We keep getting asked by small joineries for a multi-head screw fastening machine for wooden boxes. They screw the top wall onto the two side walls by hand today, and it's slow and uneven. The box is pine, 435 x 280 x 535 mm outside with 20 mm walls, up to 10 kg. The 435 x 280 wall gets ten 4 x 40 countersunk screws with 8 mm heads: five along each 280 mm edge, 58 mm apart, centred, and only 10 mm in from the board's end. Heads flush, no split boards. Screws arrive loose in cartons. Some boxes take fewer, so the operator must be able to leave out any of the ten, and a screw that never arrives has to be noticed.

One person should get a box done every 30 seconds, loading and unloading included. The shops are dusty and tight: at most 2.0 m long, 1.3 m deep and 2.1 m high, apart from the supply lines. Keep it under 600 kg and let them roll it into place. They have 220 V single phase, and 2.5 kW is what we can ask for, plus shop air at 6 bar. If someone hits stop or the air fails, nothing may come down on their hands.

We'd build about 20 a year, so there's no money for tooling. I'd like parts and labour to stay under 30,000 euros a machine. How you make it and who supplies what is up to you.

# The design

## What ten screws near an edge ask for

A 4 mm screw 10 mm from the board's end sits at 2.5 diameters, where pine splits easily. Every screw therefore gets a 3 mm pilot hole. The two screw lines are 435 - 2 x 10 = 415 mm apart.

I allow 10 s of the 30 s for handling, which leaves 20 s for clamping, drilling, driving and travel.

## Moving the box, not the tools

| Choice | Alternative | Why it loses |
|---|---|---|
| Two drill rows and two driver rows, each pair 415 mm apart | One row of each, one edge at a time | Adds about 7 s: 34 s a box |
| Box on a shuttle, about 49 kg moving with a 10 kg box | Moving tower | Heads, lower bars and columns alone weigh about 94 kg, and all hoses move too |
| Air cylinders on the heads | Four servo screws | Cost; collars on the columns already set the depth |
| Five feeders with two outlets | Ten single feeders | 10 x 334 mm is 3.3 m of length |
| Deck 400 mm above the floor | Bench height, 750 mm | The cylinders would reach 2,255 mm |

The box slides in from the front against a back stop. The shuttle takes it 605 mm to the drills, 135 mm back to the drivers, then home.

Estimated times are 2.2 s travel, 4.3 s drilling, 0.6 s travel, about 8 s feeding and driving, one row after the other, 1.7 s return and 0.6 s clamping. That is 17 s, or 27 s with handling.

## A tower with five tools in every row

Eight 25 mm columns stand in sockets, 430 mm apart across the machine, and one 20 mm top plate ties them. Each head holds five tools at 58 mm pitch. The middle tool occupies the row's centre, so the cylinder stands 60 mm beside it. At 6 bar that makes 754 N x 60 mm = 45 N m on a drill head and 1,178 N x 60 mm = 71 N m on a driver head, shared by two bushes. The heads run on 65 mm plain bushes with wipers, which suit the moment and the dust: 71 N m presses their ends with only 2 N/mm².

A lower bar hangs under each head and guides the tools near the wood:

- **Drill rows.** The head descends 125 mm freely, then clips on its rods push the bar down another 25 mm against two hydraulic feed checks. At 10 mm/s and 2,800 rpm the feed is 0.21 mm a turn. Each check is 38 mm off its column and can see (754 + 121) / 2 = 438 N, or 16.6 N m. These bars also get plain bushes.
- **Driver rows.** The bar drops 40 mm onto collars, which leaves the nozzles' tips 2.4 mm above the box. The head continues to 120 mm and the bits pass through the nozzles. These bars run on ball bushes.

The drills and their 8 mm extensions are the user's tools. Set 398 mm out of the chuck, they drill 22.6 mm deep: through the top wall and just into the side wall.

## Keeping a bit in a screw

Each bit floats 10 mm on its own spring. At 8.1 N/mm and 10 mm preload it gives 81 N, and about 98 N as the screw seats. Two hardened jaws hold the screw under the bit and open as its head passes. The nozzle bush guides the bit; slackening its set screw and the bit's own lets bush and bit drop out together for a change.

## Force on each axis

| Axis | Needs | Has |
|---|---|---|
| Shuttle | 49 kg x 2 m/s² = 98 N, plus friction | 230 N from a 3 N m stepper, 5:1 gearbox and 150 mm/turn pulley |
| Clamp | Resist 5 x 3 = 15 N m of driver torque | Two 50 mm cylinders at 1.5 bar, 590 N; about 77 N m at friction 0.3 |
| Drill head | 5 x 40 + 2 x 25 = 250 N, thrust estimated | 628 N at 5 bar, less 116 N friction in the bushes |
| Driver head | 5 x 98 + 148 (return springs) - 98 (weight) = 540 N | 982 N at 5 bar from a 50 mm cylinder, less 181 N friction in the bushes; a 40 mm one would be 28 N short |
| Feeder drum | 1 kg of screws at 114 mm: 1.1 N m | 2.5 N m |
| Screw slider | Moves one screw | 42 N |

The clamp puts 590 N x 0.248 m = 146 N m into the carriage. Two 25 mm square ribs stiffen its 12 mm plate. The shuttle runs on two size 15 rails, 200 mm apart.

## From carton to nozzle

A vaned drum lifts screws onto a level vibrating track, where they hang by their heads. A three-position slider takes the first screw left or right, and air blows it through a 12 x 9 hose. Because each outlet is chosen separately, any spindle can be switched off with its own button. A ring sensor at each nozzle reports the screw.

## Making twenty a year

No piece needs a mould or casting. Sheet is bent to an inside radius equal to its thickness, and milled pockets have cutter-sized corners.

| Pieces | Material | Process |
|---|---|---|
| Frames, doors, rear top | S235 | Sawn tube; laser-cut and bent sheet; welded |
| Console shell, floors | DC01 | Laser, bend |
| Deck | S235, 10 mm | Laser, tap; both rail seats ground in one setting |
| Fixed jaw | S235, 25 mm | Laser, drill |
| Heads, bars, sockets, fixture | 6061-T6 | Saw, mill |
| Columns | Hardened shaft steel | Saw, tap |
| Rods, drive shafts, bit holders, nozzles | C45 | Turn, mill |
| Idler pin, spring seats, drum shafts | 11SMnPb30 | Turn |
| Screw jaws | O1 | Mill, harden, grind |
| Hoppers, tracks, feed tubes | 304 | Laser, bend; turn |
| Springs | Spring steel | Coil |
| Drum; slider; lid | Acetal; brass; acrylic | Mill; mill; laser |
| Spindle-guide plate; feeder board | Phenolic; FR4 | Rout; etch |

Drivers, drills, cylinders, rails, bushes, motors, vibrators, valves and controls are bought.

## Lines that follow the heads

Driver cables and drill air lines arch over the top plate, with slack for the stroke. Cables drop behind the tower into the rear cabinet. A drag chain of 55 mm bend radius serves the clamp. Covers close the belt slot from below against dust and screws.

## Building and servicing it

1. Weld and paint the frames; fit feet, castors, doors, electrics and console.
2. Build up the deck on the bench, lower it in, then add rails, carriage and fixture.
3. Slide collars, lower bars and heads onto the columns; close the tower with the top plate and cylinders.
4. Stand the rear cabinet behind the tower, set the feeders on it as finished units, then run the lines.

A 360 x 430 mm hatch opens the console.

## Check against the brief

- **Box and 10 kg:** met; the clamp opens to 435 + 27 = 462 mm, 42 mm stays free under the raised nozzles, and the shuttle's 49 kg include the 10 kg.
- **Ten screws, flush, no splits:** not met yet, and to be tested. The pilot enters the side wall by only 2.6 mm, where the screw also sits 2.5 diameters from the face; longer drills and feed checks must take it deeper, as trials show. With 40 mm cylinders the driver heads would have only 88 N to spare at 5 bar, and the bushes' friction comes off that: at 0.1 it is 2 x 0.1 x 628 N x 60 / 65 = 116 N. Their 50 mm cylinders leave 982 - 181 - 540 = 261 N.
- **Leave out any screw, notice a missing one:** the second is met by ten ring sensors, the first stays open. A place left out still gets its pilot hole, because a row's drills run together, and the bit still comes down on it. The buyer must say whether these marks may stay; if not, each drill and bit needs its own lift.
- **30 s a box:** 27 s estimated, or up to 29 s with 40 mm pilots (1.7 s); to be tested.
- **Size:** met without guards, about 1.76 x 1.16 x 1.91 m including plugs and cable bends. The guards must keep within 2.0 x 1.3 x 2.1 m.
- **Under 600 kg, rolls:** met on estimate, 455 kg. Adding up the parts gives nearer 515 kg, which also holds and leaves 85 kg for the guards, whose weight isn't known yet. Eight castors carry 200 kg each. The two cabinets aren't bolted together, so they must be rolled side by side or with the lines between them undone.
- **220 V, 2.5 kW:** to be tested. With clutches at 1.5 N m all ten drivers at once would take 10 x 36 V x 5.3 A = 1.9 kW, before the supplies' losses and the other loads. At 3.9 N m they would briefly take 4.9 kW, which is too much. So the PLC drives the rows one after the other, and the clutches are set to 3 N m at most before the first run: 5 x 36 V x 10.5 A = 1.9 kW, which leaves 0.6 kW for those losses and loads.
- **6 bar air:** to be tested. Ten drills draw about 2,750 l/min, so valves, filter and the shop's own supply must suit that flow.
- **Nothing falls:** pilot check valves hold the heads, and stop dumps the air at once and cuts drive power 0.5 s later. To be tested.
- **Dust:** not met yet, and to be tested. The column bushes have wipers, but the belt and the feeders stand open, and the doors' 2 mm gaps have no seals. Feeder hoods and door seals must be added.
- **Twenty a year without tooling:** met, with stock cutters and bending tools.
- **30,000 euros:** not costed; it must be before release. Air-driven heads, welded frames and five shared feeders serve it.

The work zone and belt are open. Fixed panels must close them, and a light curtain on the loading side must stop heads, shuttle and clamp. Without power the shuttle would coast, so at a stop its motor first brakes it, from 0.3 m/s at 2 m/s² in 0.15 s, and the safety relay's delayed contacts cut the power after 0.5 s. At a hand speed of 2 m/s (ISO 13855) the shuttle's 0.15 s alone asks for 0.30 m, but with 0.14 m of depth left the curtain stands at most 0.27 m before the carriage. So the shuttle must brake harder, or a locked door replace the curtain. The curtain's distance has to be worked out from all their stopping times.

These weak spots stay open. At 1.5 N m the bit spring leaves about 64 N after friction, against an estimated 60 N cam-out force; try this first. A stiffer spring could use the 261 / 5 = 52 N a bit that the cylinders have left. At 3 N m both double, which leaves 98 - 68 = 30 N against 120 N, so screws that need more than 1.5 N m must have a star recess, with bits to match; the buyer has to be asked. The fixed jaw may give about 1 mm at its top, which the shuttle's stopping places must make up for. The shuttle has no brake, so it still coasts if the mains fail: its motor needs one that closes without power. Its encoder sits on the motor, so it doesn't see belt stretch, which is still to be calculated.

Not yet in the model that follows:

- Guards and curtain, deeper pilots, shuttle brake, feeder hoods, door seals: these hold up release.

design.py (build123d, millimetres) builds the pieces and their assembly, and ends with product, the parts list, where each made piece names the folder of its shop programs. Its other words: bodies: what moves as one, the first standing still; joins: how the copies of a body hold; joints: a tree, each at 0 in the pose drawn; stops: copies that meet at the end of a range; couples: gears, screws, belts and cables; followers: pushed along until they touch; springs: their two ends; cables: drawn only; order: each copy with the way it comes from, and how far; show: about six seconds of the product at work; yearly: how many are made in a year; spec: the ratings, loads, sizes and flows of such a product; drives: what moves each axis; tools: tool points with their payload. Part 1 of 5:

FILE: design.py
"""Multi-head screw fastening machine for wooden boxes: two rows of drills and two of screwdrivers over a belt shuttle, fed by five drum feeders."""

import math
from contextlib import contextmanager

from build123d import *


UP, DOWN, LEFT, RIGHT, FRONT, BACK = (0, 0, 1), (0, 0, -1), (-1, 0, 0), (1, 0, 0), (0, -1, 0), (0, 1, 0)
BOTH = (-1, 1)
LEAD = 0.5  # lead-in of seats and shaft ends
CLEAR = {3: 3.4, 4: 4.5, 5: 5.5, 6: 6.6, 8: 9, 10: 11}  # ISO 273 clearance holes
SINK = {4: 8, 5: 9.5, 6: 11, 10: 17.5}  # counterbores for ISO 4762 heads
PITCH = {3: 0.5, 4: 0.7, 5: 0.8, 6: 1, 8: 1.25, 10: 1.5, 12: 1.75, 16: 2}
CAP_HEAD = {3: (5.5, 2.5), 4: (7, 3), 5: (8.5, 4), 6: (10, 5), 8: (13, 6), 10: (16, 8)}  # ISO 4762: head, key
WASHER = (6.4, 12, 1.6)  # ISO 7089, M6
CLINCH = {4: (5.4, 7.9), 5: (6.4, 8.7)}  # self-clinching nuts: hole, body
DOWEL, E_CLIP = (4, 12), (12, 23, 1.3)  # ISO 8734: diameter, length; DIN 6799: groove, outside, thickness
DOWEL_SEAT = DOWEL[0] - 0.02
G_QUARTER, G_EIGHTH = (13.16, 1.337), (9.73, 0.907)  # ISO 228 ports: diameter, pitch


def span(size, middle=0):
    return middle - size / 2, middle + size / 2


def four(a, b):
    """The corners of a centred a x b pattern."""
    return [(u * a / 2, v * b / 2) for u in BOTH for v in BOTH]


# Cabinets
DECK_L, DECK_W, DECK_T, DECK_Z = 1470, 600, 10, 400
REAR_L, REAR_W, REAR_T, REAR_GAP, REAR_LIFT = 1750, 480, 3, 5, 10
TUBE, TUBE_WALL, TUBE_R, POST_H = 40, 2, 4, 250
FRAME_Z = DECK_Z - DECK_T - POST_H
REAR_Y = DECK_W / 2 + REAR_GAP + REAR_W / 2
REAR_Z = FRAME_Z + REAR_LIFT + POST_H + REAR_T
BAY, END_BAY = (DECK_L - 3 * TUBE) / 2, DECK_W - 2 * TUBE
REAR_BAY, REAR_END_BAY = (REAR_L - 3 * TUBE) / 2, REAR_W - 2 * TUBE
BAY_H = POST_H - 2 * TUBE
PLUG_T, SEAM = 10, 0.1  # tapped plugs in the posts, and the gap of a weld
PAD_L, PAD_W, PAD_T, FOOT_X, CASTOR_X = 220, 120, 12, 55, 170  # the castor swivels clear of the raised foot
CASTOR_HOLES, CASTOR_AXLE, FOOT_THREAD = four(72, 58), (-25, -76), (60, 150)
FLOOR_T, FLOOR_UP = 2, 34  # the feet wind up 24 under the floor, and the castors land after 14.5
WALL_T, ENTRY, ENTRY_AT, ENTRY_PITCH = 2, (110, 70), (195, 290), 20  # back wall of the mains compartment, with a cable entry in each bay
WALL_X, WALL_Y = (TUBE, 2 * TUBE + BAY), DECK_W / 2 - TUBE_R
TRAY_T, TRAY_H, TRAY_L, TRAY_W = 4, 20, 580, 360
TRAY_Z = FRAME_Z + FLOOR_UP + FLOOR_T + TRAY_H
TRAY_X = [DECK_L / 2 + side * (TUBE + BAY) / 2 for side in BOTH]
TRAY_SEATS, LONG_UNIT, SHORT_UNIT, LUG = four(290, 230), 215, 150, 14
DISTRIBUTOR_X, DISTRIBUTOR_L, DISTRIBUTOR, REGULATOR_AT = -145, 180, 34, (-250, 107.5)
TRAY_EARTH, REAR_EARTH, FEEDER_EARTH = (255, 0), (1000, 470), (-60, 370)  # earth studs
GROMMETS = {"Lead grommet": (8, 2, 4.5), "Hose grommet": (24, 3, 19), "Sensor grommet": (10, 10, 5), "Chain grommet": (20, 10, 14), "Console grommet": (100, 5, 96)}  # hole, sheet, bore
DOOR_T, DOOR_DEEP, DOOR_GAP = 2, 22, 2
PIVOT_IN, PIVOT_DEEP, PIVOT_HOLE = 25, 11, 5.3
DOOR_STOP, DOOR_STOP_Y, DOOR_RATTLE = (15, 20, 3), -50, 0.5
LOCK_IN, LOCK_CUT, LOCK_SPINDLE = 45, (24, 84), 25
CABLE_CUT, CABLE_CUT_X, CABLE_CUT_Y = (50, 130), (180, 930), 415
DECK_SCREWS = [(x, side * (DECK_W - TUBE) / 2) for x in (TUBE / 2, DECK_L / 2, DECK_L - TUBE / 2) for side in BOTH]
REAR_SCREWS = [(x, side * (REAR_W - TUBE) / 2) for x in (TUBE / 2, REAR_L / 2, REAR_L - TUBE / 2) for side in BOTH]
END_PANEL_T, AIR_WAY = 3, (225, 265, 24)

# Console
CONSOLE_W, CONSOLE_T, CONSOLE_FRONT, CONSOLE_BACK = 270, 2, -295, 195
CONSOLE_LOW, KNEE_Z, CONSOLE_TOP, SLOPE = 125, 650, 825, 25
BROW_Y = CONSOLE_FRONT + (CONSOLE_TOP - KNEE_Z) / math.tan(math.radians(SLOPE))
SCREEN, SCREEN_CUT, SCREEN_AT = (203, 149), (192, 138), (0, 280)
STOP_AT, START_AT, POWER_AT = (44, 138), (44, 65), (-44, 65)
HOLE_22, HOLE_19, HOLE_16 = 22.3, 19.2, 16.2  # IEC 60947-5-1 panel holes
SPINDLE_BUTTONS = [(CONSOLE_W / 2 + 48 * k, y) for y in (118, 166) for k in range(-2, 3)]
CONSOLE_BOLTS = [(y - 50, z + 265) for y, z in four(300, 100)]
CONSOLE_WAY = (-50, 265, 100)  # cable way into the cabinet
HATCH, HATCH_AT, HATCH_LAP = (360, 430), (-50, 415), 20
HATCH_SCREWS = [(HATCH_AT[0] + y, HATCH_AT[1] + z) for y, z in four(HATCH[0] + HATCH_LAP, HATCH[1] + HATCH_LAP)]
CLEAT_L, CLEAT, CLEAT_Y, CLEAT_SCREW = 50, 20, (-220, -20), 35
GEAR_W, GEAR_H, GEAR_AT = 300, 240, (-50, 510)
GEAR = {"PLC": (-110, 570, 150, 75), "PLC extension": (32, 570, 120, 75), "Terminal strip": (-130, 450, 120, 40),
        "Safety relay": (-48, 450, 25, 100), "Contactor": (20, 450, 45, 80), "Breaker": (72, 450, 36, 70)}  # y, z, width, depth
GEAR_TALL = 85
GLAND_AT, FILTER_AT, FILTER_SCREWS, MAIN_SWITCH_AT = (200, 200), (175, 520), 50, (215, 665)  # on the console's back
CONSOLE_EARTH = (-218, 595)  # earth stud through the left side

# Shuttle and fixture
TRAVEL = (-625, 75)
RAIL_Y, RAIL_X, RAIL_L, RAIL_PITCH, GUIDE_H = 100, 100, 1160, 60, 28
RAIL_HOLES = [RAIL_X + 10 + RAIL_PITCH * k for k in range(20)]
RUNNER_X, RUNNER_HOLES = (770, 1150), four(26, 26)
RAIL_W, RAIL_SEAT = 15, (26, 0.4)  # both seats are ground in one setting
RAIL_Z = DECK_Z - RAIL_SEAT[1]
RAIL_SEATS = [(span(RAIL_L + 20, RAIL_X + RAIL_L / 2), span(RAIL_SEAT[0], y), (-RAIL_SEAT[1], 0)) for y in span(2 * RAIL_Y)]
RAIL_DOWELS = [(RAIL_HOLES[k], -RAIL_Y - (RAIL_W + DOWEL[0]) / 2) for k in (0, 6, 13, 19)]  # the front rail lies against them, and the carriage sets the rear one
PULLEY_TEETH, BELT_PITCH, BELT_W, BELT_Z, BELT_Y = 30, 5, 15, 415, -24
PULLEY_OD, BELT_BACK, BELT_TOOTH = 46.6, 1.7, 2
IDLER_X, MOTOR_X, BELT_SLOT = 140, 1200, 56
UNDER_T, MOTOR_PLATE, MOTOR_BOLTS, MOTOR_HOLES, MOTOR_PILOT, MOTOR_SUNK = 10, (130, 150), four(100, 120), four(49.5, 49.5), 50.4, 5.5  # size 60 planetary gearbox
IDLER_PLATE, IDLER_BOLTS, IDLER_SLACK = (100, 150), four(56, 120), 12
IDLER_Z, IDLER_PIN, IDLER_HEAD, IDLER_SPACER = 405, 10, 13.6, (14, 1.5)
IDLER_PIN_L, IDLER_THREAD, IDLER_HEAD_T, IDLER_SOCKET = 50, 16, 8, (6.1, 4)  # a 6 mm key holds the pin against its nut
SLOT_COVER_T, SLOT_COVER_W = 2, 150  # the covers shut the belt slot from below, so that nothing falls or reaches into the mains compartment
SLOT_COVERS = [(IDLER_X - IDLER_PLATE[0] / 2 - IDLER_SLACK, TUBE + BAY - 0.3), (WALL_X[1] + 0.3, MOTOR_X - MOTOR_PLATE[0] / 2 - 0.3)]
SLOT_SCREWS = [[(x, y) for x in xs for y in span(BELT_SLOT + 24, BELT_Y)] for xs in ((320, 510, 700), (770, 945, 1120))]
CARRIAGE_X, CARRIAGE_Y, CARRIAGE_T, CARRIAGE_NOTCH = (670, 1260), (-170, 150), 12, (30, 80)
CARRIAGE_Z = RAIL_Z + GUIDE_H + CARRIAGE_T
RIB, RIB_L, RIB_Y, RIB_SUNK, RIB_SCREWS = 25, 560, 67.5, 10, (-255, -225, -195, 0, 195, 225, 255)  # two ribs under the carriage take the moment of the clamp
RIBS = [(sum(CARRIAGE_X) / 2, side * RIB_Y) for side in BOTH]
BOX_X, BOX_L, BOX_W, BOX_H, BOX_T = 725, 435, 280, 535, 20
UPRIGHT_T, UPRIGHT_W, UPRIGHT_H, UPRIGHT_X, JAW_PLATE, JAW_RIM = 20, 300, 525, 1210, 25, 42
BLOCK_T, BLOCK_H, BLOCK_L, BLOCK_Y, BLOCK_DOWN, BLOCK_ACROSS = 30, 40, 90, 105, 32, 13
CLAMP_T, CLAMP_Z, CLAMP_OPEN, CLAMP_HOLES, SPACER_D, SPACER_L = 15, (55, 440), 27, four(46.5, 46.5), 20, 20
CLAMP_X = BOX_X + BOX_L
MINI_Y, MINI_X, MINI_L, MINI_H, MINI_RUNNER, MINI_RUNNER_X = -153, CLAMP_X + 6, 62, 10, four(10, 15), CLAMP_X + 24  # rail, runner and shoe stay behind the face of the clamp plate
MINI_HOLES = [MINI_X + 11 + 20 * k for k in range(3)]
SHOE_X, SHOE_W, SHOE_H, SHOE_SCREWS, SHOE_NOTCH = (CLAMP_X + 2, CLAMP_X + 34), 25, 22, (6, 16), (12, 37)
BACK_STOP, BACK_STOP_SCREWS = (400, 10, 20), (-170, 0, 170)
GRIP_X, GRIP_L, GRIP_W, GRIP_H, GRIP_SCREWS = 950, 60, 20, 26, [(-22, 9), (22, 9)]  # belt clamp
BELT_SHOE, BELT_SHOE_SCREWS, BELT_SQUEEZE = (54, 25, 6), four(25, 19), 0.2  # shuts the clamp's groove
SHOE_GROOVE, SHOE_GROOVES = (3.2, 2.2), [BELT_PITCH * (k - 4.5) for k in range(10)]  # for ten HTD 5M teeth
STOP_W, STOP_H, STOP_T, STOP_FOOT, STOP_BEVEL, STOP_SCREWS, BUFFER_Z, BUFFER_L = 70, 55, 12, (30, 10), 15, [(-22, -24), (-22, 24)], 34, 15
SENSOR_X, SENSOR_Y, SENSOR_BRACKET, SENSOR_T, SENSOR_SCREWS, SENSOR_HOLE_Z, SENSOR_WAY = (622, 775), -175, (40, 26, 20), 3, [(-14, -18), (14, -18)], 15, -225
SENSOR, SENSOR_Z = 17, (7, 39)  # its face stands clear above the bracket, and the box slides out over it
FLAG, FLAG_SCREWS, FLAG_X = (50, 12, 3), (-18, 18), (775, 1235)  # the first flag tells the loading place, the second the drivers at one sensor and the drills at the other
CHAIN_X, CHAIN_Y, CHAIN_W, CHAIN_H, CHAIN_R, CHAIN_PITCH, CHAIN_LINKS = 960, 166, 26, 16, 55, 20, 7
CHAIN_WAY, CHAIN_SCREWS, CHAIN_WALL = CHAIN_X + 50, (6, 18), 3
BRANCH_Z, BRANCH_X, BRANCH_SCREWS, BRANCH_PORTS = DECK_Z + CHAIN_H / 2 + 2 * CHAIN_R - CARRIAGE_Z, (-10, 50), (-9, 9), (24, 40)
BRANCH_W, BRANCH_H, BRANCH_TAPS = 32, 28, [(10, -8), (10, 8)]

# Tower
ROWS = (130, 265, 545, 680)
DRILL_ROWS, DRIVER_ROWS = (0, 2), (1, 3)
LUG_SIDE = (1, 1, -1, -1)
COLUMN, COLUMN_Y, COLUMN_L, COLUMN_TAP = 25, 215, 1235, 28
COLUMN_SEAT, COLUMN_LEAD = 25.02, (0.4, 1.5)  # H7; the lead-in spares the ball bushes
SOCKET_D, SOCKET_H, SOCKET_FLANGE, SOCKET_T, SOCKET_BOLTS, SOCKET_SET = 44, 62, 62, 10, four(46, 46), 32
TOP_T, TOP_W, TOP_BAR, TOP_OVER, TOP_BRIDGE = 20, 490, 75, 33, 62
TOP_Z = DECK_Z + COLUMN_L + TOP_T
CYLINDER_OFF, CYLINDER_L, CYLINDER_CAP = 60, 250, 30
DRILL_CYLINDER, DRIVER_CYLINDER = (40, 52, 35, 38, 6, 16), (50, 65, 40, 46.5, 8, 20)  # ISO 15552: bore, face, pilot, hole pitch, screw, rod
CYLINDERS = [DRIVER_CYLINDER if row in DRIVER_ROWS else DRILL_CYLINDER for row in range(len(ROWS))]
STROKE, DRIVER_STROKE = 150, 120
MANIFOLD_AT = (sum(ROWS) / 4, 205)
DROP = (25, 40, 25, 40)  # of the lower bars
TOOL_PITCH, TOOL_NECK = 58, 38
TOOL_Y = [TOOL_PITCH * k for k in range(-2, 3)]  # drills and drivers alike, so that each screw has its pilot hole
DRILLS = len(DRILL_ROWS) * len(TOOL_Y)
DRILL_PORTS = [MANIFOLD_AT[1] - 14 * k for k in range(-2, 3)]  # a row's valve has one outlet for each drill
HEAD_Z, HEAD_T, HEAD_W, HEAD_Y, LUG_W, LUG_L, MILL_R = 1550, 30, 70, (-277, 250), 36, 82, 6
STRIP_L, STRIP_GAP = 312, 1
PINCH = [(TOOL_PITCH * (k - 2.5), z) for k in range(6) for z in (6.5, 23.5)]
ROD, ROD_OFF, ROD_LOW, ROD_L, ROD_THREADS, ROD_BUSH = 16, 42, 1045, 567, (36, 90), 18
ROD_Y = [side * COLUMN_Y - ROD_OFF for side in BOTH]
HEAD_BUSH, BAR_BUSH, BUSH_FLANGE, BUSH_SCREW = (35, 65), (40, 59), (64, 44, 8), 26
BAR_Z, BAR_T, BAR_W = 1077, 16, 90
END_Y = ((-277, -168), (135, 250))
BAR_SCREW_X, BAR_SCREW_Y = 18, (-178, 146)
GUIDE_W, GUIDE_T, GUIDE_Y = 50, 28, (-188, 190)
DRILL_TANG, DRILL_BUSH = 6, (8.05, 12, 40)  # the user's tools: a 3 mm DIN 338 drill that stands 25 out of an 8 mm extension, 373 out of the chuck, which stays in the bush
NOZZLE_BAR, NOZZLE_BAR_Y = (12, 35), (-188, 156)
COLLAR_D, COLLAR_T, COLLAR_SLIT, COLLAR_SCREW, COLLAR_SEAT = 45, 12, 3, 17.5, 7
BRACKET_T, BRACKET_W, BRACKET_X, SHOCK_X, SHOCK = 20, 40, (-24, 52), 38, 14
CLIP_Z = BAR_Z + BAR_T + STROKE - DROP[0]  # clips on its rods make a drill head push its bar down against the feed checks while it cuts: 10 mm/s, 0.2 a turn
SEAT_D, SEAT_H, SEAT_Z = 28, 20, 1220
SPRING_D, SPRING_WIRE, SPRING_COILS, SPRING_FREE = 24, 2.2, 28, 320
SPRING_L = HEAD_Z - SEAT_Z - SEAT_H
APRON_W, APRON_H, APRON_T, APRON_SLOT, APRON_SLOT_Z, APRON_SLOT_OFF = 310, 368, 10, (7, 68), 43, 15
APRON_REBATE = (3, 35)  # deep, high: the lower edge passes the nozzle bar while the head leans under load
APRON_SCREWS = [((APRON_T - HEAD_W) / 2, y) for y in TOOL_Y]
APRON_SLOTS = [y + side * APRON_SLOT_OFF for y in TOOL_Y for side in BOTH]
STEADY_Z, STEADY = 1232, (40, 300, 16)
STEADY_BORE, STEADY_BUSH = 15, 19  # only catches a holder without its bit: the spindle hangs between its universal joint and the nozzle bush
STEADY_X = APRON_T - HEAD_W / 2

# Spindles and nozzles
CHUCK_Z, JOINT_Z = 1452, 1410
SHAFT, SHAFT_Z, SHAFT_L, SHAFT_PINS, PIN = 8, 1265, 159, (15, 152), 3
FLOAT, FLOAT_SLOT = 10, 4.2
HOLDER_D, HOLDER_Z, HOLDER_L, HOLDER_BORE, HOLDER_DEEP, HOLDER_SET = 11.95, 1210, 85, 8.2, 44, 6
SLOT_Z, SLOT_L = SHAFT_Z + SHAFT_PINS[0] - FLOAT / 2 - HOLDER_Z, FLOAT + DOWEL[0] + 0.1
FLOAT_D, FLOAT_WIRE, FLOAT_COILS, FLOAT_FREE, FLOAT_L = 12, 1.8, 12.5, 52, 42  # 81 to 161 N on the bit
BIT, BIT_L, BIT_IN, BIT_GUIDE = 5, 150, 30, 7.4
HEXAGON, HEXAGON_SEAT, HEXAGON_L, HEXAGON_PILOT, CHIP_ROOM = 6.35, 6.4, 9.5, 6.5, 3  # ISO 1173 shank and its broached seat
NOZZLE_Z, NOZZLE_H, NOZZLE_T, NOZZLE_W, NOZZLE_SET = 1058, 70, 24, 32, 63
NOZZLE_SCREWS = [(side * 10, NOZZLE_SET) for side in BOTH]
INLET_Z, INLET_ANGLE, INLET_L, INLET_RIM, INLET_BORE, SCREW_WAY, THROAT = 14, 20, 56, 9, 8.8, 9, 5.2  # for 4 x 40 wood screws with an 8 head
NOZZLE_BUSH = (BIT + 0.1, 8, 12)  # with its set screw slack it drops out through the jaws with the bit, and the nozzle stays aligned
FEED_TUBE, FEED_TUBE_L, FEED_TUBE_IN, FEED_SEAT = 12, 35, 10, 12.1  # bonded in with retaining compound
FEED_BORE, FEED_MOUTH, FEED_CONE = 8.5, 11, 10  # the screw comes in at a cone that is wider than the 12 x 9 hose
UNION_D, UNION_L, UNION_IN, UNION_COLLAR, RING_SENSOR = 20, 42, 20, (17, 3), (24, 16)
JAW_Z, JAW_W, JAW_T, JAW_TIP, JAW_TAPER, JAW_GAP, JAW_OPEN = (-41, -1.5), 14, 9, 4.5, 16, 0.05, 7
JAW_BORE, JAW_MOUTH, FUNNEL_ANGLE = 8.6, 10, 60  # the bore keeps a lifted head under the bit
RAMP_D, RAMP_Z, RAMP_DEEP, RAMP_ANGLE = 10, -14, 4.5, 20  # the head waits on a round ramp that is wider than itself, and spreads the jaws on it
RAMP_KNEE, RAMP_L = Vector(0, RAMP_DEEP - RAMP_D / 2, RAMP_Z), RAMP_DEEP / math.sin(math.radians(RAMP_ANGLE))
EAR_Y, EAR_Z, EAR_ROOM, JAW_PIN, RING_Z, RING_CORD = (7, 14), (-9, 12), (6.5, 17), (10.5, 7), -16.5, 3

# Feeders: y from the ring plate's front, z from the top of the base
FEEDER_X, FEEDER_Y, FEEDER_Z = [190 + 345 * k for k in range(5)], 375, 590
BASE_W, BASE_Y, BASE_T = 334, (-85, 395), 10
LEGS = [(side * 135, y) for side in BOTH for y in (15, 360)]
PANEL_T, PANEL_SCREWS, FEEDER_H = 8, (-110, 110), 270
GAUGE_AT, SWITCH_AT, SOCKET_AT, KNOB_AT, GAUGE_HOLE = (-85, 150), (-105, 90), (-95, 35), (110, 215), 40.4
DRUM_D, DRUM_L, DRUM_Z, DRUM_EDGE, DRUM_FLOOR, DRUM_GAP, DRUM_SUNK = 245, 57, 130, 6, 12, 1, 9
DRUM_BORE, VANES, VANE, VANE_LEAN, HUB_D, HUB_H, TANG, TANG_L = 228, 8, (24, 8), 20, 44, 12, 10, 6
DRUM_SHAFT, DRUM_SHAFT_L, DRUM_FLAT, MOTOR_SHAFT = 16, 160, 1, 8
COUPLING_D, COUPLING_L, COUPLING_HUB = 32, 34, 15  # its disc lets the drum settle on its rollers
RING_W, RING_T, RING_BORE, SILL_Z, RING_SCREWS = 246, 10, 220, 30, (-90, 90)
ROLLER, ROLLER_PLAY = 19, (0.05, 1)  # the lower pair carries the drum, the upper pair guards it
ROLLERS = [(side * reach, DRUM_Z + up * reach) for up, play in zip(BOTH, ROLLER_PLAY) for reach in [((DRUM_D + ROLLER) / 2 + play) / math.sqrt(2)] for side in BOTH]
HOPPER_T, HOPPER_L, HOPPER_SCREWS, HOPPER_HOLE = 2, 150, (60, 220), (75, 255, 6)
CHUTE_Z, CHUTE_FLAT, CHUTE_WING, GEARBOX_HOLES, GEARBOX_WAY = 100, 90, 40, four(49.5, 49.5), 20
BLOW_AT, VALVE_H, VALVE_SCREWS, VALVE_PORTS = (100, 195), 22, (-12, 12), (32, 7.5, 11)
ELBOW_AT, ELBOW_THREAD, TEE_AT, TEE_ARM, TEE_EYE, FITTING = (-145, -68), 12, (-145, 50), 22, -11, 12
LID, LID_Y, LID_HOLE = (260, 190, 5), -5, (-40, 90, 70)
TRACK_X, TRACK_GAP, NOTCH_Y = 58, 4.5, 264  # the first screw hangs by its head in the slider's notch
GATE_Z, OUTLET_X, OUTLET_Y, OUTLET_H, FUNNEL = 90, (3, 113), (237, 272), 40, 25  # the funnels catch a point that trails
JET, JET_Z, JET_ANGLE, JET_PORT = 2, 22, 30, (5, 10)  # the blast points down the outlet as an ejector, and draws air in at the funnel
GATE_X, GATE_Y, GATE_H, GATE_WALL, GATE_MOUTH, COVER_T = (-14, 118), (245, 295), 45, 10, 12, 6
GATE_STROKE, GATE_POSTS, GATE_CYLINDER_HOLES = 25, [(13, 253), (103, 253)], (-16, 16)
CAM_R, CAM_TOP, CAM_THROW = 5.25, (4, 3), 10  # the chamber's back wall pushes the shank out of the notch, over an outlet
SLIDER_L, SLIDER_Y, SLIDER_H, SLIDER_PLAY, LIP_Y, LIP_T = 62, (6, 16), 19, 0.15, -3, 3
HEAD_ROOM, TRACK_STEP = 2.5, 0.3  # over the track, and down from it to the slider's lip
GATE_TOP = GATE_Z + OUTLET_H + GATE_H
GATE_MID, GATE_ROD_Z = NOTCH_Y + sum(SLIDER_Y) / 2, GATE_TOP - SLIDER_H / 2
TRACK_Y, TRACK_Z = (-38, NOTCH_Y + LIP_Y - 0.4), GATE_TOP - HEAD_ROOM
LIP_Z = TRACK_Z - TRACK_STEP
OUTLETS = [(TRACK_X + side * GATE_STROKE, NOTCH_Y - CAM_THROW) for side in BOTH]
BLADE_T, BLADE_H, BLADE_UNDERCUT, WIPER_T, WIPER_NOSE = 3, 25, 12, 2, (85, 115)
VIBRATOR, VIBRATOR_Y, VIBRATOR_FOOT, VIBRATOR_SCREWS = (36, 84, 85), 196, 5, four(46, 60)
STAND, STAND_FOOT, STAND_SCREWS = 40, 6, four(26, 20)
TAB_Z, TAB_BOLTS, TAB_SLOT = 103, [(VIBRATOR_Y + side * 10, 115) for side in BOTH], 6.5  # slots set the height of track and wiper
TRACK_WINDOW = (13, 48, 155)  # wide, high, middle
MODULE_AT, MODULE_SCREWS, VALVE_AT = (-130, 290), (-34, 34), (-100, 195)
BOARD, BOARD_AT, BOARD_HOLES, BOARD_UP = (96, 56, 1.6), (20, 340), four(86, 46), 10
BOARD_PLUGS = {"supply": (-27, 20), "signals": (8, 20), "motor": (-29, -20), "vibrator": (-16, -20), "left": (-1, -20), "right": (14, -20), "blow": (29, -20)}
HOSE_WAY, SUPPLY_WAY = 16, (-50, 240)


# Features that the pieces share

def at(x, y, z, way=UP, across=None):
    """A place whose z points along way."""
    return Location(Plane((x, y, z), x_dir=across or (BACK if abs(Vector(way).X) > 0.01 else RIGHT), z_dir=way))


def block(xs, ys, zs, mode=Mode.ADD):
    with Locations((min(xs), min(ys), min(zs))):
        Box(abs(xs[1] - xs[0]), abs(ys[1] - ys[0]), abs(zs[1] - zs[0]), align=Align.MIN, mode=mode)


def holes(points, d, depth, way=UP, lead=0, pointed=False, mode=Mode.SUBTRACT):
    """Holes whose mouths face way."""
    down = (Align.CENTER, Align.CENTER, Align.MAX)
    with Locations(*[at(*point, way) for point in points]):
        Cylinder(d / 2, depth, align=down, mode=mode)
        if lead:
            Cone(d / 2, d / 2 + lead, lead, align=down, mode=mode)
        if pointed:
            with Locations((0, 0, -depth)):
                Cone(0, d / 2, 0.3 * d, align=down, mode=mode)


def bosses(points, d, depth, way=UP):
    """Round bosses whose ends face way."""
    holes(points, d, depth, way, mode=Mode.ADD)


def screw_holes(points, size, depth, way=UP, sunk=0):
    holes(points, CLEAR[size], depth, way)
    if sunk:
        holes(points, SINK[size], sunk, way)


def turned(*profile, mode=Mode.ADD):
    """A body of revolution about z, from (diameter, z) corners."""
    revolve(Face(Wire.make_polygon([(d / 2, 0, z) for d, z in profile])), Axis.Z, mode=mode)


def hexagon(flats, z0, z1, mode=Mode.ADD):
    with BuildSketch(Plane.XY.offset(z0)) as outline:
        RegularPolygon(flats / 2, 6, major_radius=False)
    extrude(outline.sketch, z1 - z0, mode=mode)


def rounded_face(corners):
    """A face from (u, v) or (u, v, radius) corners."""
    face = Face(Wire.make_polygon([corner[:2] for corner in corners]))
    for u, v, radius in (corner for corner in corners if len(corner) == 3):
        face = face.fillet_2d(radius, [face.vertices().sort_by_distance((u, v, 0))[0]])
    return face


def prism(plane, corners, limits, mode=Mode.ADD):
    """An outline on plane, extruded between two heights above it."""
    extrude(plane.offset(limits[0]) * rounded_face(corners), limits[1] - limits[0], dir=plane.z_dir, mode=mode)


def folded(plane, outside, t, limits):
    """Sheet bent to an inside radius of t; the metal lies to the left of the outside line."""
    points = [Vector(*point) for point in outside]
    sides = [Vector(UP).cross(b - a).normalized() for a, b in zip(points, points[1:])]
    inside = [p + (a + b) * t / (1 + a.dot(b)) for p, a, b in zip(points, sides[:1] + sides, sides + sides[-1:])]
    line = lambda run, radius: [(p.X, p.Y, radius) if 0 < k < len(run) - 1 else (p.X, p.Y) for k, p in enumerate(run)]
    prism(plane, line(points, 2 * t) + line(inside[::-1], t), limits)


def window(plane, middle, size, radius, limits, mode=Mode.SUBTRACT):
    (u0, u1), (v0, v1) = span(size[0], middle[0]), span(size[1], middle[1])
    prism(plane, [(u0, v0, radius), (u1, v0, radius), (u1, v1, radius), (u0, v1, radius)], limits, mode)


def slots(plane, middles, length, width, limits, angle=0, mode=Mode.SUBTRACT):
    with BuildSketch(plane.offset(limits[0])) as outline:
        with Locations(*middles):
            SlotOverall(length, width, rotation=angle)
    extrude(outline.sketch, limits[1] - limits[0], dir=plane.z_dir, mode=mode)


def funnels(points, d):
    """Countersinks of FUNNEL_ANGLE that open upward."""
    with Locations(*points):
        Cone(0, d / 2, d / 2 / math.tan(math.radians(FUNNEL_ANGLE / 2)), align=(Align.CENTER, Align.CENTER, Align.MAX), mode=Mode.SUBTRACT)


def sleeve(bore, outside, length):
    with BuildPart() as part:
        turned((bore, 0), (outside, 0), (outside, length), (bore, length))
    return part.part


DESK = Plane((CONSOLE_W / 2, CONSOLE_FRONT, KNEE_Z), x_dir=RIGHT, z_dir=Vector(UP).rotate(Axis.X, SLOPE))
INLET_WAY = Vector(UP).rotate(Axis.Y, INLET_ANGLE)
INLET = Vector(0, 0, INLET_Z) + INLET_WAY * INLET_L
UNION_OFF = FEED_TUBE_L - FEED_TUBE_IN - UNION_IN  # from the mouth of a feed tube's seat to its union
RAMP_WAY, JET_WAY = Vector(UP).rotate(Axis.X, -RAMP_ANGLE), Vector(DOWN).rotate(Axis.X, -JET_ANGLE)
TAB_Y = span(STAND, VIBRATOR_Y)


# Cabinets

def make_post():
    with BuildPart() as post:
        with BuildSketch():
            RectangleRounded(TUBE, TUBE, TUBE_R)
            RectangleRounded(TUBE - 2 * TUBE_WALL, TUBE - 2 * TUBE_WALL, TUBE_R - TUBE_WALL, mode=Mode.SUBTRACT)
        extrude(amount=POST_H)
    return post.part


def frame_rail(length):
    with BuildPart() as rail:
        with BuildSketch(Plane.YZ):
            RectangleRounded(TUBE, TUBE, TUBE_R)
            RectangleRounded(TUBE - 2 * TUBE_WALL, TUBE - 2 * TUBE_WALL, TUBE_R - TUBE_WALL, mode=Mode.SUBTRACT)
        extrude(amount=length / 2, both=True)
        holes([(x, PIVOT_DEEP - TUBE / 2, TUBE / 2) for x in span(length - 2 * PIVOT_IN)], PIVOT_HOLE, 2 * TUBE_WALL)  # door pivot and vent
    return rail.part


def make_long_rail():
    return frame_rail(BAY)


def make_cross_rail():
    return frame_rail(END_BAY)


def make_rear_long_rail():
    return frame_rail(REAR_BAY)


def make_rear_cross_rail():
    return frame_rail(REAR_END_BAY)


def make_post_plug():
    side = TUBE - 2 * TUBE_WALL - SEAM
    with BuildPart() as plug:
        with BuildSketch():
            RectangleRounded(side, side, TUBE_R)
        extrude(amount=PLUG_T)
        holes([(0, 0, PLUG_T)], 8, PLUG_T)
    return plug.part


def make_foot_pad():
    with BuildPart() as pad:
        window(Plane.XY, (PAD_L / 2, 0), (PAD_L, PAD_W), TUBE_R, (0, PAD_T), Mode.ADD)
        holes([(FOOT_X, 0, PAD_T)], 16, PAD_T)
        holes([(CASTOR_X + x, y, PAD_T) for x, y in CASTOR_HOLES], 8, PAD_T)
    return pad.part


def floor_sheet(length, width):
    with BuildPart() as floor:
        with BuildSketch():
            RectangleRounded(length - SEAM, width - SEAM, TUBE_R)
        extrude(amount=FLOOR_T)
    return floor.part


def make_floor():
    return floor_sheet(BAY, END_BAY)


def make_rear_floor():
    return floor_sheet(REAR_BAY, REAR_END_BAY)


def make_gear_tray():
    with BuildPart() as tray:
        folded(Plane.YZ, [(TRAY_W / 2, 0), (TRAY_W / 2, TRAY_H), (-TRAY_W / 2, TRAY_H), (-TRAY_W / 2, 0)], TRAY_T, span(TRAY_L))
        holes([(x + dx, y, TRAY_H) for x, y in TRAY_SEATS for dx in span(LONG_UNIT + LUG)], 4, TRAY_T)
        holes([(TRAY_SEATS[3][0] + dx, TRAY_SEATS[3][1], TRAY_H) for dx in span(SHORT_UNIT + LUG)], 4, TRAY_T)
        holes([(x + dx, y, TRAY_H) for x, y in (TRAY_SEATS[1], REGULATOR_AT) for dx in VALVE_SCREWS], 4, TRAY_T)
        holes([(x, 0, TRAY_H) for x in span(DISTRIBUTOR_L + LUG, DISTRIBUTOR_X)] + [(*TRAY_EARTH, TRAY_H)], 4, TRAY_T)
    return tray.part


def make_end_panel():
    with BuildPart() as panel:
        block((-END_PANEL_T, 0), span(END_BAY + TUBE), span(BAY_H + TUBE, FRAME_Z + POST_H / 2))
        screw_holes([(0, y, z) for y, z in CONSOLE_BOLTS], 8, END_PANEL_T, RIGHT)
        for y, z, d in (CONSOLE_WAY, AIR_WAY):
            holes([(0, y, z)], d, END_PANEL_T, RIGHT)
    return panel.part


def make_back_wall():
    with BuildPart() as wall:
        window(Plane.XZ, (BAY / 2, FRAME_Z + POST_H / 2), (BAY - SEAM, BAY_H - SEAM), 1, (0, WALL_T), Mode.ADD)
        window(Plane.XZ, ENTRY_AT, ENTRY, TUBE_R, (0, WALL_T))
    return wall.part


def door(bay):
    """A pan with its face on z = 0; x runs from the post on the hinge side."""
    x0, x1, half, bend = DOOR_GAP, bay - DOOR_GAP, BAY_H / 2 - DOOR_GAP, 2 * DOOR_T
    with BuildPart() as pan:
        folded(Plane.XZ, [(x1, -DOOR_DEEP), (x1, 0), (x0, 0), (x0, -DOOR_DEEP)], DOOR_T, (bend - half, half - bend))
        folded(Plane.YZ, [(half, -DOOR_DEEP), (half, 0), (-half, 0), (-half, -DOOR_DEEP)], DOOR_T, (x0 + bend, x1 - bend))
        holes([(PIVOT_IN, half, -PIVOT_DEEP)], CLINCH[5][0], 2 * half, BACK)
        block(span(LOCK_CUT[0], bay - LOCK_IN), span(LOCK_CUT[1]), (-DOOR_T, 0), Mode.SUBTRACT)
    return pan.part


def make_front_door():
    return door(BAY)


def make_end_door():
    return door(END_BAY)


def make_rear_door():
    return door(REAR_BAY)


def make_rear_end_door():
    return door(REAR_END_BAY)


def make_door_stop():
    with BuildPart() as tab:
        block((-DOOR_STOP[0], 0), span(DOOR_STOP[1]), (-DOOR_STOP[2], 0))
        fillet(tab.edges().filter_by(Axis.Z).group_by(Axis.X)[0], TUBE_R)
    return tab.part


END_STOPS = [at(CARRIAGE_X[0] + TRAVEL[0] - BUFFER_L, 0, DECK_Z), at(CARRIAGE_X[1] - CARRIAGE_NOTCH[0] + TRAVEL[1] + BUFFER_L, 0, DECK_Z, across=LEFT)]
COLUMNS = [(x, side * COLUMN_Y) for x in ROWS for side in BOTH]


def make_deck():
    with BuildPart() as deck:
        window(Plane.XY, (DECK_L / 2, 0), (DECK_L, DECK_W), TUBE_R, (-DECK_T, 0), Mode.ADD)
        slots(Plane.XY, [((IDLER_X + MOTOR_X) / 2, BELT_Y)], MOTOR_X - IDLER_X + BELT_SLOT + 2 * IDLER_SLACK, BELT_SLOT, (-DECK_T, 0))
        screw_holes([(x, y, 0) for x, y in DECK_SCREWS], 8, DECK_T)
        holes([(x + dx, y + dy, 0) for x, y in COLUMNS for dx, dy in SOCKET_BOLTS], 8, DECK_T)
        holes([(MOTOR_X + x, BELT_Y + y, 0) for x, y in MOTOR_BOLTS] + [(IDLER_X + x, BELT_Y + y, 0) for x, y in IDLER_BOLTS], 8, DECK_T)
        holes([(x, side * RAIL_Y, 0) for x in RAIL_HOLES for side in BOTH], 4, DECK_T)
        holes([(x + dx, SENSOR_Y + dy, 0) for x in SENSOR_X for dx, dy in SENSOR_SCREWS], 4, DECK_T)
        holes([tuple((stop * Pos(x, y, -DECK_Z)).position) for stop in END_STOPS for x, y in STOP_SCREWS], 6, DECK_T)
        holes([(DECK_L + END_PANEL_T - CLEAT_SCREW, y, 0) for y in CLEAT_Y], 6, DECK_T)
        holes([(x, SENSOR_WAY, 0) for x in SENSOR_X], GROMMETS["Sensor grommet"][0], DECK_T)
        holes([(CHAIN_X + x, CHAIN_Y, 0) for x in CHAIN_SCREWS], 4, DECK_T)
        holes([(CHAIN_WAY, CHAIN_Y, 0)], GROMMETS["Chain grommet"][0], DECK_T)  # air lines into the drag chain
        holes([(x, y, 0) for x, y in RAIL_DOWELS], DOWEL_SEAT, DECK_T)
        holes([(x, y, -DECK_T) for screws in SLOT_SCREWS for x, y in screws], 4, 7, DOWN)
        for seat in RAIL_SEATS:
            block(*seat, Mode.SUBTRACT)
    return deck.part


def make_rear_top():
    with BuildPart() as top:
        window(Plane.XY, (REAR_L / 2, 0), (REAR_L, REAR_W), TUBE_R, (-REAR_T, 0), Mode.ADD)
        screw_holes([(x, y, 0) for x, y in REAR_SCREWS], 8, REAR_T)
        for x in CABLE_CUT_X:
            window(Plane.XY, (x, CABLE_CUT_Y - REAR_Y), CABLE_CUT, TUBE_R, (-REAR_T, 0))
        holes([(x + SUPPLY_WAY[0], FEEDER_Y + SUPPLY_WAY[1] - REAR_Y, 0) for x in FEEDER_X], 24, REAR_T)
        holes([(REAR_EARTH[0], REAR_EARTH[1] - REAR_Y, 0)], 4, REAR_T)
    return top.part


# Console: x runs from its left side

def make_console_front():
    with BuildPart() as front:
        folded(Plane.YZ, [(CONSOLE_BACK, CONSOLE_TOP), (BROW_Y, CONSOLE_TOP), (CONSOLE_FRONT, KNEE_Z), (CONSOLE_FRONT, CONSOLE_LOW)], CONSOLE_T, (CONSOLE_T, CONSOLE_W - CONSOLE_T))
        window(DESK, SCREEN_AT, SCREEN_CUT, 1, (-CONSOLE_T, 0))
        for spot, d in ((STOP_AT, HOLE_22), (START_AT, HOLE_22), (POWER_AT, HOLE_16)):
            holes([DESK.from_local_coords(spot)], d, CONSOLE_T, DESK.z_dir)
        holes([(x, y, CONSOLE_TOP) for x, y in SPINDLE_BUTTONS], HOLE_19, CONSOLE_T)
    return front.part


def make_console_back():
    with BuildPart() as back:
        folded(Plane.YZ, [(CONSOLE_FRONT + CONSOLE_T, CONSOLE_LOW), (CONSOLE_BACK, CONSOLE_LOW), (CONSOLE_BACK, CONSOLE_TOP - CONSOLE_T)], CONSOLE_T, (CONSOLE_T, CONSOLE_W - CONSOLE_T))
        holes([(x, CONSOLE_BACK, z) for x, z in (GLAND_AT, MAIN_SWITCH_AT)], HOLE_22, CONSOLE_T, BACK)
        screw_holes([(x, CONSOLE_BACK, FILTER_AT[1]) for x in span(FILTER_SCREWS, FILTER_AT[0])], 5, CONSOLE_T, BACK)
        holes([(FILTER_AT[0] - 35, CONSOLE_BACK, FILTER_AT[1] + 80)], 8, CONSOLE_T, BACK)  # dump valve's lead
    return back.part


def console_side():
    prism(Plane.YZ, [(CONSOLE_FRONT, CONSOLE_LOW), (CONSOLE_BACK, CONSOLE_LOW, 2 * CONSOLE_T), (CONSOLE_BACK, CONSOLE_TOP),
                     (BROW_Y, CONSOLE_TOP, 2 * CONSOLE_T), (CONSOLE_FRONT, KNEE_Z, 2 * CONSOLE_T)], (0, CONSOLE_T))


def make_console_left():
    with BuildPart() as side:
        console_side()
        screw_holes([(0, y, z) for y, z in CONSOLE_BOLTS], 8, CONSOLE_T, LEFT)
        screw_holes([(0, y, DECK_Z + CLEAT / 2) for y in CLEAT_Y], 6, CONSOLE_T, LEFT)
        screw_holes([(0, *CONSOLE_EARTH)], 4, CONSOLE_T, LEFT)
        holes([(0, *CONSOLE_WAY[:2])], CONSOLE_WAY[2], CONSOLE_T, LEFT)
    return side.part


def make_console_right():
    with BuildPart() as side:
        console_side()
        window(Plane.YZ, HATCH_AT, HATCH, 10, (0, CONSOLE_T))
        holes([(0, y, z) for y, z in HATCH_SCREWS], CLINCH[4][0], CONSOLE_T, LEFT)
    return side.part


def make_console_cover():
    with BuildPart() as cover:
        window(Plane.YZ, HATCH_AT, [size + 2 * HATCH_LAP for size in HATCH], 10, (0, CONSOLE_T), Mode.ADD)
        screw_holes([(0, y, z) for y, z in HATCH_SCREWS], 4, CONSOLE_T, LEFT)
    return cover.part


def make_console_tray():
    y0, y1 = span(GEAR_W, GEAR_AT[0])
    with BuildPart() as tray:
        folded(Plane.XY, [(0, y0), (TRAY_H, y0), (TRAY_H, y1), (0, y1)], TRAY_T, span(GEAR_H, GEAR_AT[1]))
        holes([(TRAY_H, y, z) for y, middle, _, _ in GEAR.values() for z in span(GEAR_TALL + LUG, middle)], 4, TRAY_T, RIGHT)
        holes([(TRAY_H, CLEAT_Y[1], DECK_Z + CLEAT / 2)], 16, TRAY_T, RIGHT)  # lets a driver reach the cleat's screw
    return tray.part


def make_console_cleat():
    with BuildPart() as cleat:
        block((-CLEAT_L, 0), span(CLEAT), (0, CLEAT))
        screw_holes([(-CLEAT_SCREW, 0, CLEAT)], 6, CLEAT, sunk=8)
        holes([(0, 0, CLEAT / 2)], 6, 19, RIGHT)
    return cleat.part


# Shuttle and fixture

def make_motor_plate():
    with BuildPart() as plate:
        window(Plane.XY, (0, 0), MOTOR_PLATE, MILL_R, (-UNDER_T, 0), Mode.ADD)
        holes([(0, 0, 0)], MOTOR_PILOT, UNDER_T)
        screw_holes([(x, y, 0) for x, y in MOTOR_HOLES], 5, UNDER_T, sunk=MOTOR_SUNK)
        screw_holes([(x, y, 0) for x, y in MOTOR_BOLTS], 8, UNDER_T)
    return plate.part


def make_idler_plate():
    with BuildPart() as plate:
        window(Plane.XY, (0, 0), IDLER_PLATE, MILL_R, (-UNDER_T, 0), Mode.ADD)
        slots(Plane.XY, IDLER_BOLTS, CLEAR[8] + IDLER_SLACK, CLEAR[8], (-UNDER_T, 0))  # for tensioning the belt
        holes([(0, 0, 0)], IDLER_PIN + 0.02, UNDER_T, lead=LEAD)
    return plate.part


def make_idler_pin():
    with BuildPart() as pin:
        turned((0, -IDLER_PIN_L), (IDLER_PIN - 2, -IDLER_PIN_L), (IDLER_PIN, 1 - IDLER_PIN_L), (IDLER_PIN, 0), (IDLER_HEAD, 0),
               (IDLER_HEAD, IDLER_HEAD_T - LEAD), (IDLER_HEAD - 2 * LEAD, IDLER_HEAD_T), (0, IDLER_HEAD_T))
        holes([(0, 0, IDLER_HEAD_T)], IDLER_SOCKET[0] + 0.1, IDLER_SOCKET[1] + 2)
        hexagon(IDLER_SOCKET[0], IDLER_HEAD_T - IDLER_SOCKET[1], IDLER_HEAD_T, Mode.SUBTRACT)
    return pin.part


def make_idler_spacer():
    return sleeve(IDLER_SPACER[0] - 2 * IDLER_SPACER[1], IDLER_SPACER[0], IDLER_Z - DECK_Z + DECK_T + SLOT_COVER_T)

def slot_cover(k):
    x0, x1 = SLOT_COVERS[k]
    window(Plane.XY, ((x0 + x1) / 2, BELT_Y), (x1 - x0, SLOT_COVER_W), TUBE_R, (-SLOT_COVER_T, 0), Mode.ADD)
    screw_holes([(x, y, 0) for x, y in SLOT_SCREWS[k]], 4, SLOT_COVER_T)


def make_left_slot_cover():
    with BuildPart() as cover:
        slot_cover(0)
        screw_holes([(IDLER_X + x, BELT_Y + y, 0) for x, y in IDLER_BOLTS], 8, SLOT_COVER_T)
        slots(Plane.XY, [(IDLER_X, BELT_Y)], IDLER_SPACER[0] + 1 + IDLER_SLACK, IDLER_SPACER[0] + 1, (-SLOT_COVER_T, 0))  # the idler plate shuts it
    return cover.part


def make_right_slot_cover():
    with BuildPart() as cover:
        slot_cover(1)
    return cover.part


BLOCKS = [(x, side * BLOCK_Y, way) for x, way in ((BOX_X - JAW_PLATE - BLOCK_T / 2, LEFT), (UPRIGHT_X + UPRIGHT_T + BLOCK_T / 2, RIGHT)) for side in BOTH]
UPRIGHT_SCREWS = [(side * BLOCK_Y + dy, BLOCK_H / 2) for side in BOTH for dy in span(2 * BLOCK_ACROSS)]
RUNNER_SCREWS = [(x + dx, side * RAIL_Y + dy) for x in RUNNER_X for side in BOTH for dx, dy in RUNNER_HOLES]
BACK_STOP_AT = (BOX_X + BOX_L / 2, (BOX_W + BACK_STOP[1]) / 2)


def make_carriage_plate():
    (x0, x1), (y0, y1), (deep, wide) = CARRIAGE_X, CARRIAGE_Y, CARRIAGE_NOTCH
    with BuildPart() as plate:
        prism(Plane.XY, [(x0, y0, 3), (x1, y0, 3), (x1, -wide / 2, 3), (x1 - deep, -wide / 2, 6), (x1 - deep, wide / 2, 6), (x1, wide / 2, 3), (x1, y1, 3), (x0, y1, 3)], (-CARRIAGE_T, 0))
        screw_holes([(x, y, 0) for x, y in RUNNER_SCREWS], 4, CARRIAGE_T, sunk=5)
        screw_holes([(GRIP_X + x, y, 0) for x, y in GRIP_SCREWS], 5, CARRIAGE_T, sunk=6)
        holes([(x, y + dy, 0) for x, y, _ in BLOCKS for dy in span(2 * BLOCK_DOWN)], 8, CARRIAGE_T)
        holes([(BACK_STOP_AT[0] + x, BACK_STOP_AT[1], 0) for x in BACK_STOP_SCREWS], 4, CARRIAGE_T)
        holes([(x, MINI_Y, 0) for x in MINI_HOLES], 3, CARRIAGE_T)
        holes([(x + dx, y0, -CARRIAGE_T / 2) for x in FLAG_X for dx in FLAG_SCREWS], 3, 10, FRONT)
        holes([(x + dx, y, 0) for x, y in RIBS for dx in RIB_SCREWS], 6, CARRIAGE_T)
    return plate.part


def make_carriage_rib():
    with BuildPart() as rib:
        block(span(RIB_L), span(RIB), (-RIB, 0))
        screw_holes([(x, 0, -RIB) for x in RIB_SCREWS], 6, RIB, DOWN, sunk=RIB_SUNK)
    return rib.part


def make_fixed_jaw():
    with BuildPart() as jaw:
        window(Plane.YZ, (0, UPRIGHT_H / 2), (UPRIGHT_W, UPRIGHT_H), 2, (0, JAW_PLATE), Mode.ADD)
        window(Plane.YZ, (0, UPRIGHT_H / 2), (UPRIGHT_W - 2 * JAW_RIM, UPRIGHT_H - 2 * JAW_RIM), 10, (0, JAW_PLATE))
        holes([(0, y, z) for y, z in UPRIGHT_SCREWS], 8, JAW_PLATE, LEFT)
    return jaw.part


def make_clamp_upright():
    with BuildPart() as upright:
        window(Plane.YZ, (0, UPRIGHT_H / 2), (UPRIGHT_W, UPRIGHT_H), 2, (0, UPRIGHT_T), Mode.ADD)
        holes([(0, y, z) for y, z in UPRIGHT_SCREWS], 8, UPRIGHT_T, LEFT)
        window(Plane.YZ, (-UPRIGHT_W / 2, 0), [2 * size for size in SHOE_NOTCH], 2, (0, UPRIGHT_T))  # the clamp's shoe runs in
        holes([(UPRIGHT_T / 2, UPRIGHT_W / 2, BRANCH_Z + z) for z in BRANCH_SCREWS], 4, 12, BACK)
        holes([(0, 0, z) for z in CLAMP_Z], SPACER_D + 6, UPRIGHT_T, LEFT)
        screw_holes([(0, y, z + dz) for z in CLAMP_Z for y, dz in CLAMP_HOLES], 8, UPRIGHT_T, LEFT)
    return upright.part


def make_clamp_plate():
    with BuildPart() as plate:
        window(Plane.YZ, (0, UPRIGHT_H / 2), (BOX_W, UPRIGHT_H - 2), 2, (0, CLAMP_T), Mode.ADD)
        screw_holes([(0, 0, z) for z in CLAMP_Z], 10, CLAMP_T, LEFT, sunk=10.5)
        holes([(CLAMP_T / 2, -BOX_W / 2, MINI_H + z) for z in SHOE_SCREWS], 4, 14, FRONT)
    return plate.part


def make_rod_spacer():
    return sleeve(CLEAR[10], SPACER_D, SPACER_L)


def make_clamp_shoe():
    inner = -BOX_W / 2 - MINI_Y
    with BuildPart() as shoe:
        block(SHOE_X, (inner - SHOE_W, inner), (0, SHOE_H))
        screw_holes([(MINI_RUNNER_X + x, y, SHOE_H) for x, y in MINI_RUNNER], 3, SHOE_H)
        screw_holes([(CLAMP_X + CLAMP_T / 2, inner, z) for z in SHOE_SCREWS], 4, SHOE_W, BACK)
    return shoe.part


def make_foot_block():
    with BuildPart() as foot:
        block(span(BLOCK_T), span(BLOCK_L), (0, BLOCK_H))
        screw_holes([(0, y, BLOCK_H) for y in span(2 * BLOCK_DOWN)], 8, BLOCK_H)
        screw_holes([(BLOCK_T / 2, y, BLOCK_H / 2) for y in span(2 * BLOCK_ACROSS)], 8, BLOCK_T, RIGHT)
    return foot.part


def make_back_stop():
    length, width, height = BACK_STOP
    with BuildPart() as stop:
        block(span(length), span(width), (0, height))
        screw_holes([(x, 0, height) for x in BACK_STOP_SCREWS], 4, height)
    return stop.part


BELT_RUN = (BELT_Y + PULLEY_OD / 2, BELT_Y + PULLEY_OD / 2 + BELT_BACK)  # tooth roots and back of the clamped run
GRIP_Y = BELT_RUN[0] + BELT_SQUEEZE


def make_belt_clamp():
    middle = BELT_Z - RAIL_Z - GUIDE_H
    with BuildPart() as clamp:
        block(span(GRIP_L), (GRIP_Y, GRIP_Y + GRIP_W), (-GRIP_H, 0))
        block(span(GRIP_L), (GRIP_Y, BELT_RUN[1]), span(BELT_W + 0.4, middle), Mode.SUBTRACT)
        holes([(x, y, 0) for x, y in GRIP_SCREWS], 5, 15)
        holes([(x, GRIP_Y, middle + z) for x, z in BELT_SHOE_SCREWS], 3, 10, FRONT)
    return clamp.part


def make_belt_shoe():
    length, width, t = BELT_SHOE
    with BuildPart() as shoe:
        block(span(length), span(width), (0, t))
        for x in SHOE_GROOVES:
            block(span(SHOE_GROOVE[0], x), span(width), (0, SHOE_GROOVE[1]), Mode.SUBTRACT)
        screw_holes([(x, y, t) for x, y in BELT_SHOE_SCREWS], 3, t)
    return shoe.part


def make_end_stop():
    half = STOP_W / 2
    with BuildPart() as stop:
        prism(Plane.YZ, [(-half, 0), (half, 0), (half, STOP_H - STOP_BEVEL), (half - STOP_BEVEL, STOP_H), (STOP_BEVEL - half, STOP_H), (-half, STOP_H - STOP_BEVEL)], (-STOP_T, 0))
        block((-STOP_FOOT[0], 0), span(STOP_W), (0, STOP_FOOT[1]))
        screw_holes([(x, y, STOP_FOOT[1]) for x, y in STOP_SCREWS], 6, STOP_FOOT[1])
        holes([(0, 0, BUFFER_Z)], 6, STOP_T, RIGHT)
    return stop.part


def make_sensor_bracket():
    width, foot, height = SENSOR_BRACKET
    with BuildPart() as bracket:
        folded(Plane.YZ, [(-foot, 0), (0, 0), (0, height)], SENSOR_T, span(width))
        screw_holes([(x, y, SENSOR_T) for x, y in SENSOR_SCREWS], 4, SENSOR_T)
        holes([(x, 0, SENSOR_HOLE_Z) for x in span(10.5)], 3, SENSOR_T, BACK)
    return bracket.part


def make_sensor_flag():
    with BuildPart() as flag:
        window(Plane.XY, (0, 0), FLAG[:2], 2, (0, FLAG[2]), Mode.ADD)
        screw_holes([(x, 0, FLAG[2]) for x in FLAG_SCREWS], 3, FLAG[2])
    return flag.part


# Tower

def make_socket():
    with BuildPart() as socket:
        window(Plane.XY, (0, 0), (SOCKET_FLANGE, SOCKET_FLANGE), MILL_R, (0, SOCKET_T), Mode.ADD)
        bosses([(0, 0, SOCKET_H)], SOCKET_D, SOCKET_H)
        holes([(0, 0, SOCKET_H)], COLUMN_SEAT, SOCKET_H, lead=1)
        screw_holes([(x, y, SOCKET_T) for x, y in SOCKET_BOLTS], 8, SOCKET_T)
        holes([(0, -SOCKET_D / 2, SOCKET_SET)], 8, SOCKET_D / 2, FRONT)
    return socket.part


def make_column():
    end, lead = COLUMN - 2 * COLUMN_LEAD[0], COLUMN_LEAD[1]
    with BuildPart() as column:
        turned((0, 0), (end, 0), (COLUMN, lead), (COLUMN, COLUMN_L - lead), (end, COLUMN_L), (0, COLUMN_L))
        holes([(0, 0, COLUMN_L)], 10, COLUMN_TAP)
    return column.part


CYLINDER_X = [x + side * CYLINDER_OFF for x, side in zip(ROWS, LUG_SIDE)]


def make_top_plate():
    x0, x1 = ROWS[0] - TOP_OVER, ROWS[-1] + TOP_OVER
    bridges = [x0 - TOP_BRIDGE, *CYLINDER_X, x1 + TOP_BRIDGE]
    with BuildPart() as plate:
        window(Plane.XY, ((x0 + x1) / 2, 0), (x1 - x0, TOP_W), 2, (-TOP_T, 0), Mode.ADD)
        for a, b in zip(bridges, bridges[1:]):
            window(Plane.XY, ((a + b) / 2, 0), (b - a - TOP_BRIDGE, TOP_W - 2 * TOP_BAR), 10, (-TOP_T, 0))
        holes([(x, y, 0) for x, y in COLUMNS], CLEAR[10], TOP_T)
        for x, (_, _, pilot, pitch, size, _) in zip(CYLINDER_X, CYLINDERS):
            holes([(x, 0, 0)], pilot + 0.6, TOP_T)
            screw_holes([(x + dx, dy, 0) for dx, dy in four(pitch, pitch)], size, TOP_T)
        holes([(x, MANIFOLD_AT[1], 0) for x in span(LONG_UNIT + LUG, MANIFOLD_AT[0])], 4, 13)
    return plate.part


def rod_holes(points, depth, fixed):
    """The hanger rods are screwed into one plate of a row, and slide in bushes in the other."""
    holes(points, ROD if fixed else ROD_BUSH, depth, lead=0 if fixed else LEAD)


def head_plate(side, fixed_rods):
    """side: where the cylinder's lug stands out; the clamp strip lies opposite."""
    (y0, y1), half, notch, lug = HEAD_Y, HEAD_W / 2, STRIP_L / 2 + 0.2, LUG_W / 2
    outline = [(-half, y0), (half, y0), (half, -lug, MILL_R), (LUG_L, -lug, 2), (LUG_L, lug, 2), (half, lug, MILL_R), (half, y1), (-half, y1),
               (-half, notch), (STRIP_GAP / 2, notch, MILL_R), (STRIP_GAP / 2, -notch, MILL_R), (-half, -notch)]
    with BuildPart() as plate:
        prism(Plane.XY, [(side * x, *rest) for x, *rest in outline], (0, HEAD_T))
        holes([(0, y, HEAD_T) for y in TOOL_Y], TOOL_NECK, HEAD_T)
        holes([(0, y, z) for y, z in PINCH], 5, 15, (-side, 0, 0))
        if side < 0 and not fixed_rods:
            screw_holes([(x, y, HEAD_T) for x, y in APRON_SCREWS], 5, HEAD_T)
        holes([(0, y, HEAD_T) for y in span(2 * COLUMN_Y)], HEAD_BUSH[0] + 0.02, HEAD_T, lead=LEAD)
        holes([(x, y, HEAD_T) for x, y in four(2 * BUSH_SCREW, 2 * COLUMN_Y)], 5, 15)
        rod_holes([(0, y, HEAD_T) for y in ROD_Y], HEAD_T, fixed_rods)
        holes([(side * CYLINDER_OFF, 0, HEAD_T)], 12, HEAD_T)
    return plate.part


def make_clamp_strip():
    end = STRIP_L / 2
    with BuildPart() as strip:
        prism(Plane.XY, [(-HEAD_W / 2, -end), (-HEAD_W / 2, end), (-STRIP_GAP / 2, end, MILL_R), (-STRIP_GAP / 2, -end, MILL_R)], (0, HEAD_T))
        holes([(0, y, HEAD_T) for y in TOOL_Y], TOOL_NECK, HEAD_T)
        screw_holes([(-HEAD_W / 2, y, z) for y, z in PINCH], 5, HEAD_W / 2, LEFT, sunk=6)
        screw_holes([(x, y, HEAD_T) for x, y in APRON_SCREWS], 5, HEAD_T)
    return strip.part


def make_left_drill_head():
    return head_plate(1, True)


def make_left_driver_head():
    return head_plate(1, False)


def make_right_drill_head():
    return head_plate(-1, True)


def make_right_driver_head():
    return head_plate(-1, False)


def end_plate(end, fixed_rod):
    column = BOTH[end] * COLUMN_Y
    with BuildPart() as plate:
        window(Plane.XY, (0, sum(END_Y[end]) / 2), (BAR_W, END_Y[end][1] - END_Y[end][0]), 2, (0, BAR_T), Mode.ADD)
        holes([(0, column, BAR_T)], BAR_BUSH[0] + 0.02, BAR_T, lead=LEAD)
        holes([(x, column, BAR_T) for x in span(2 * BUSH_SCREW)], 5, BAR_T)
        rod_holes([(0, ROD_Y[end], BAR_T)], BAR_T, fixed_rod)
        holes([(x, BAR_SCREW_Y[end], BAR_T) for x in span(2 * BAR_SCREW_X)], 6, BAR_T)
    return plate.part
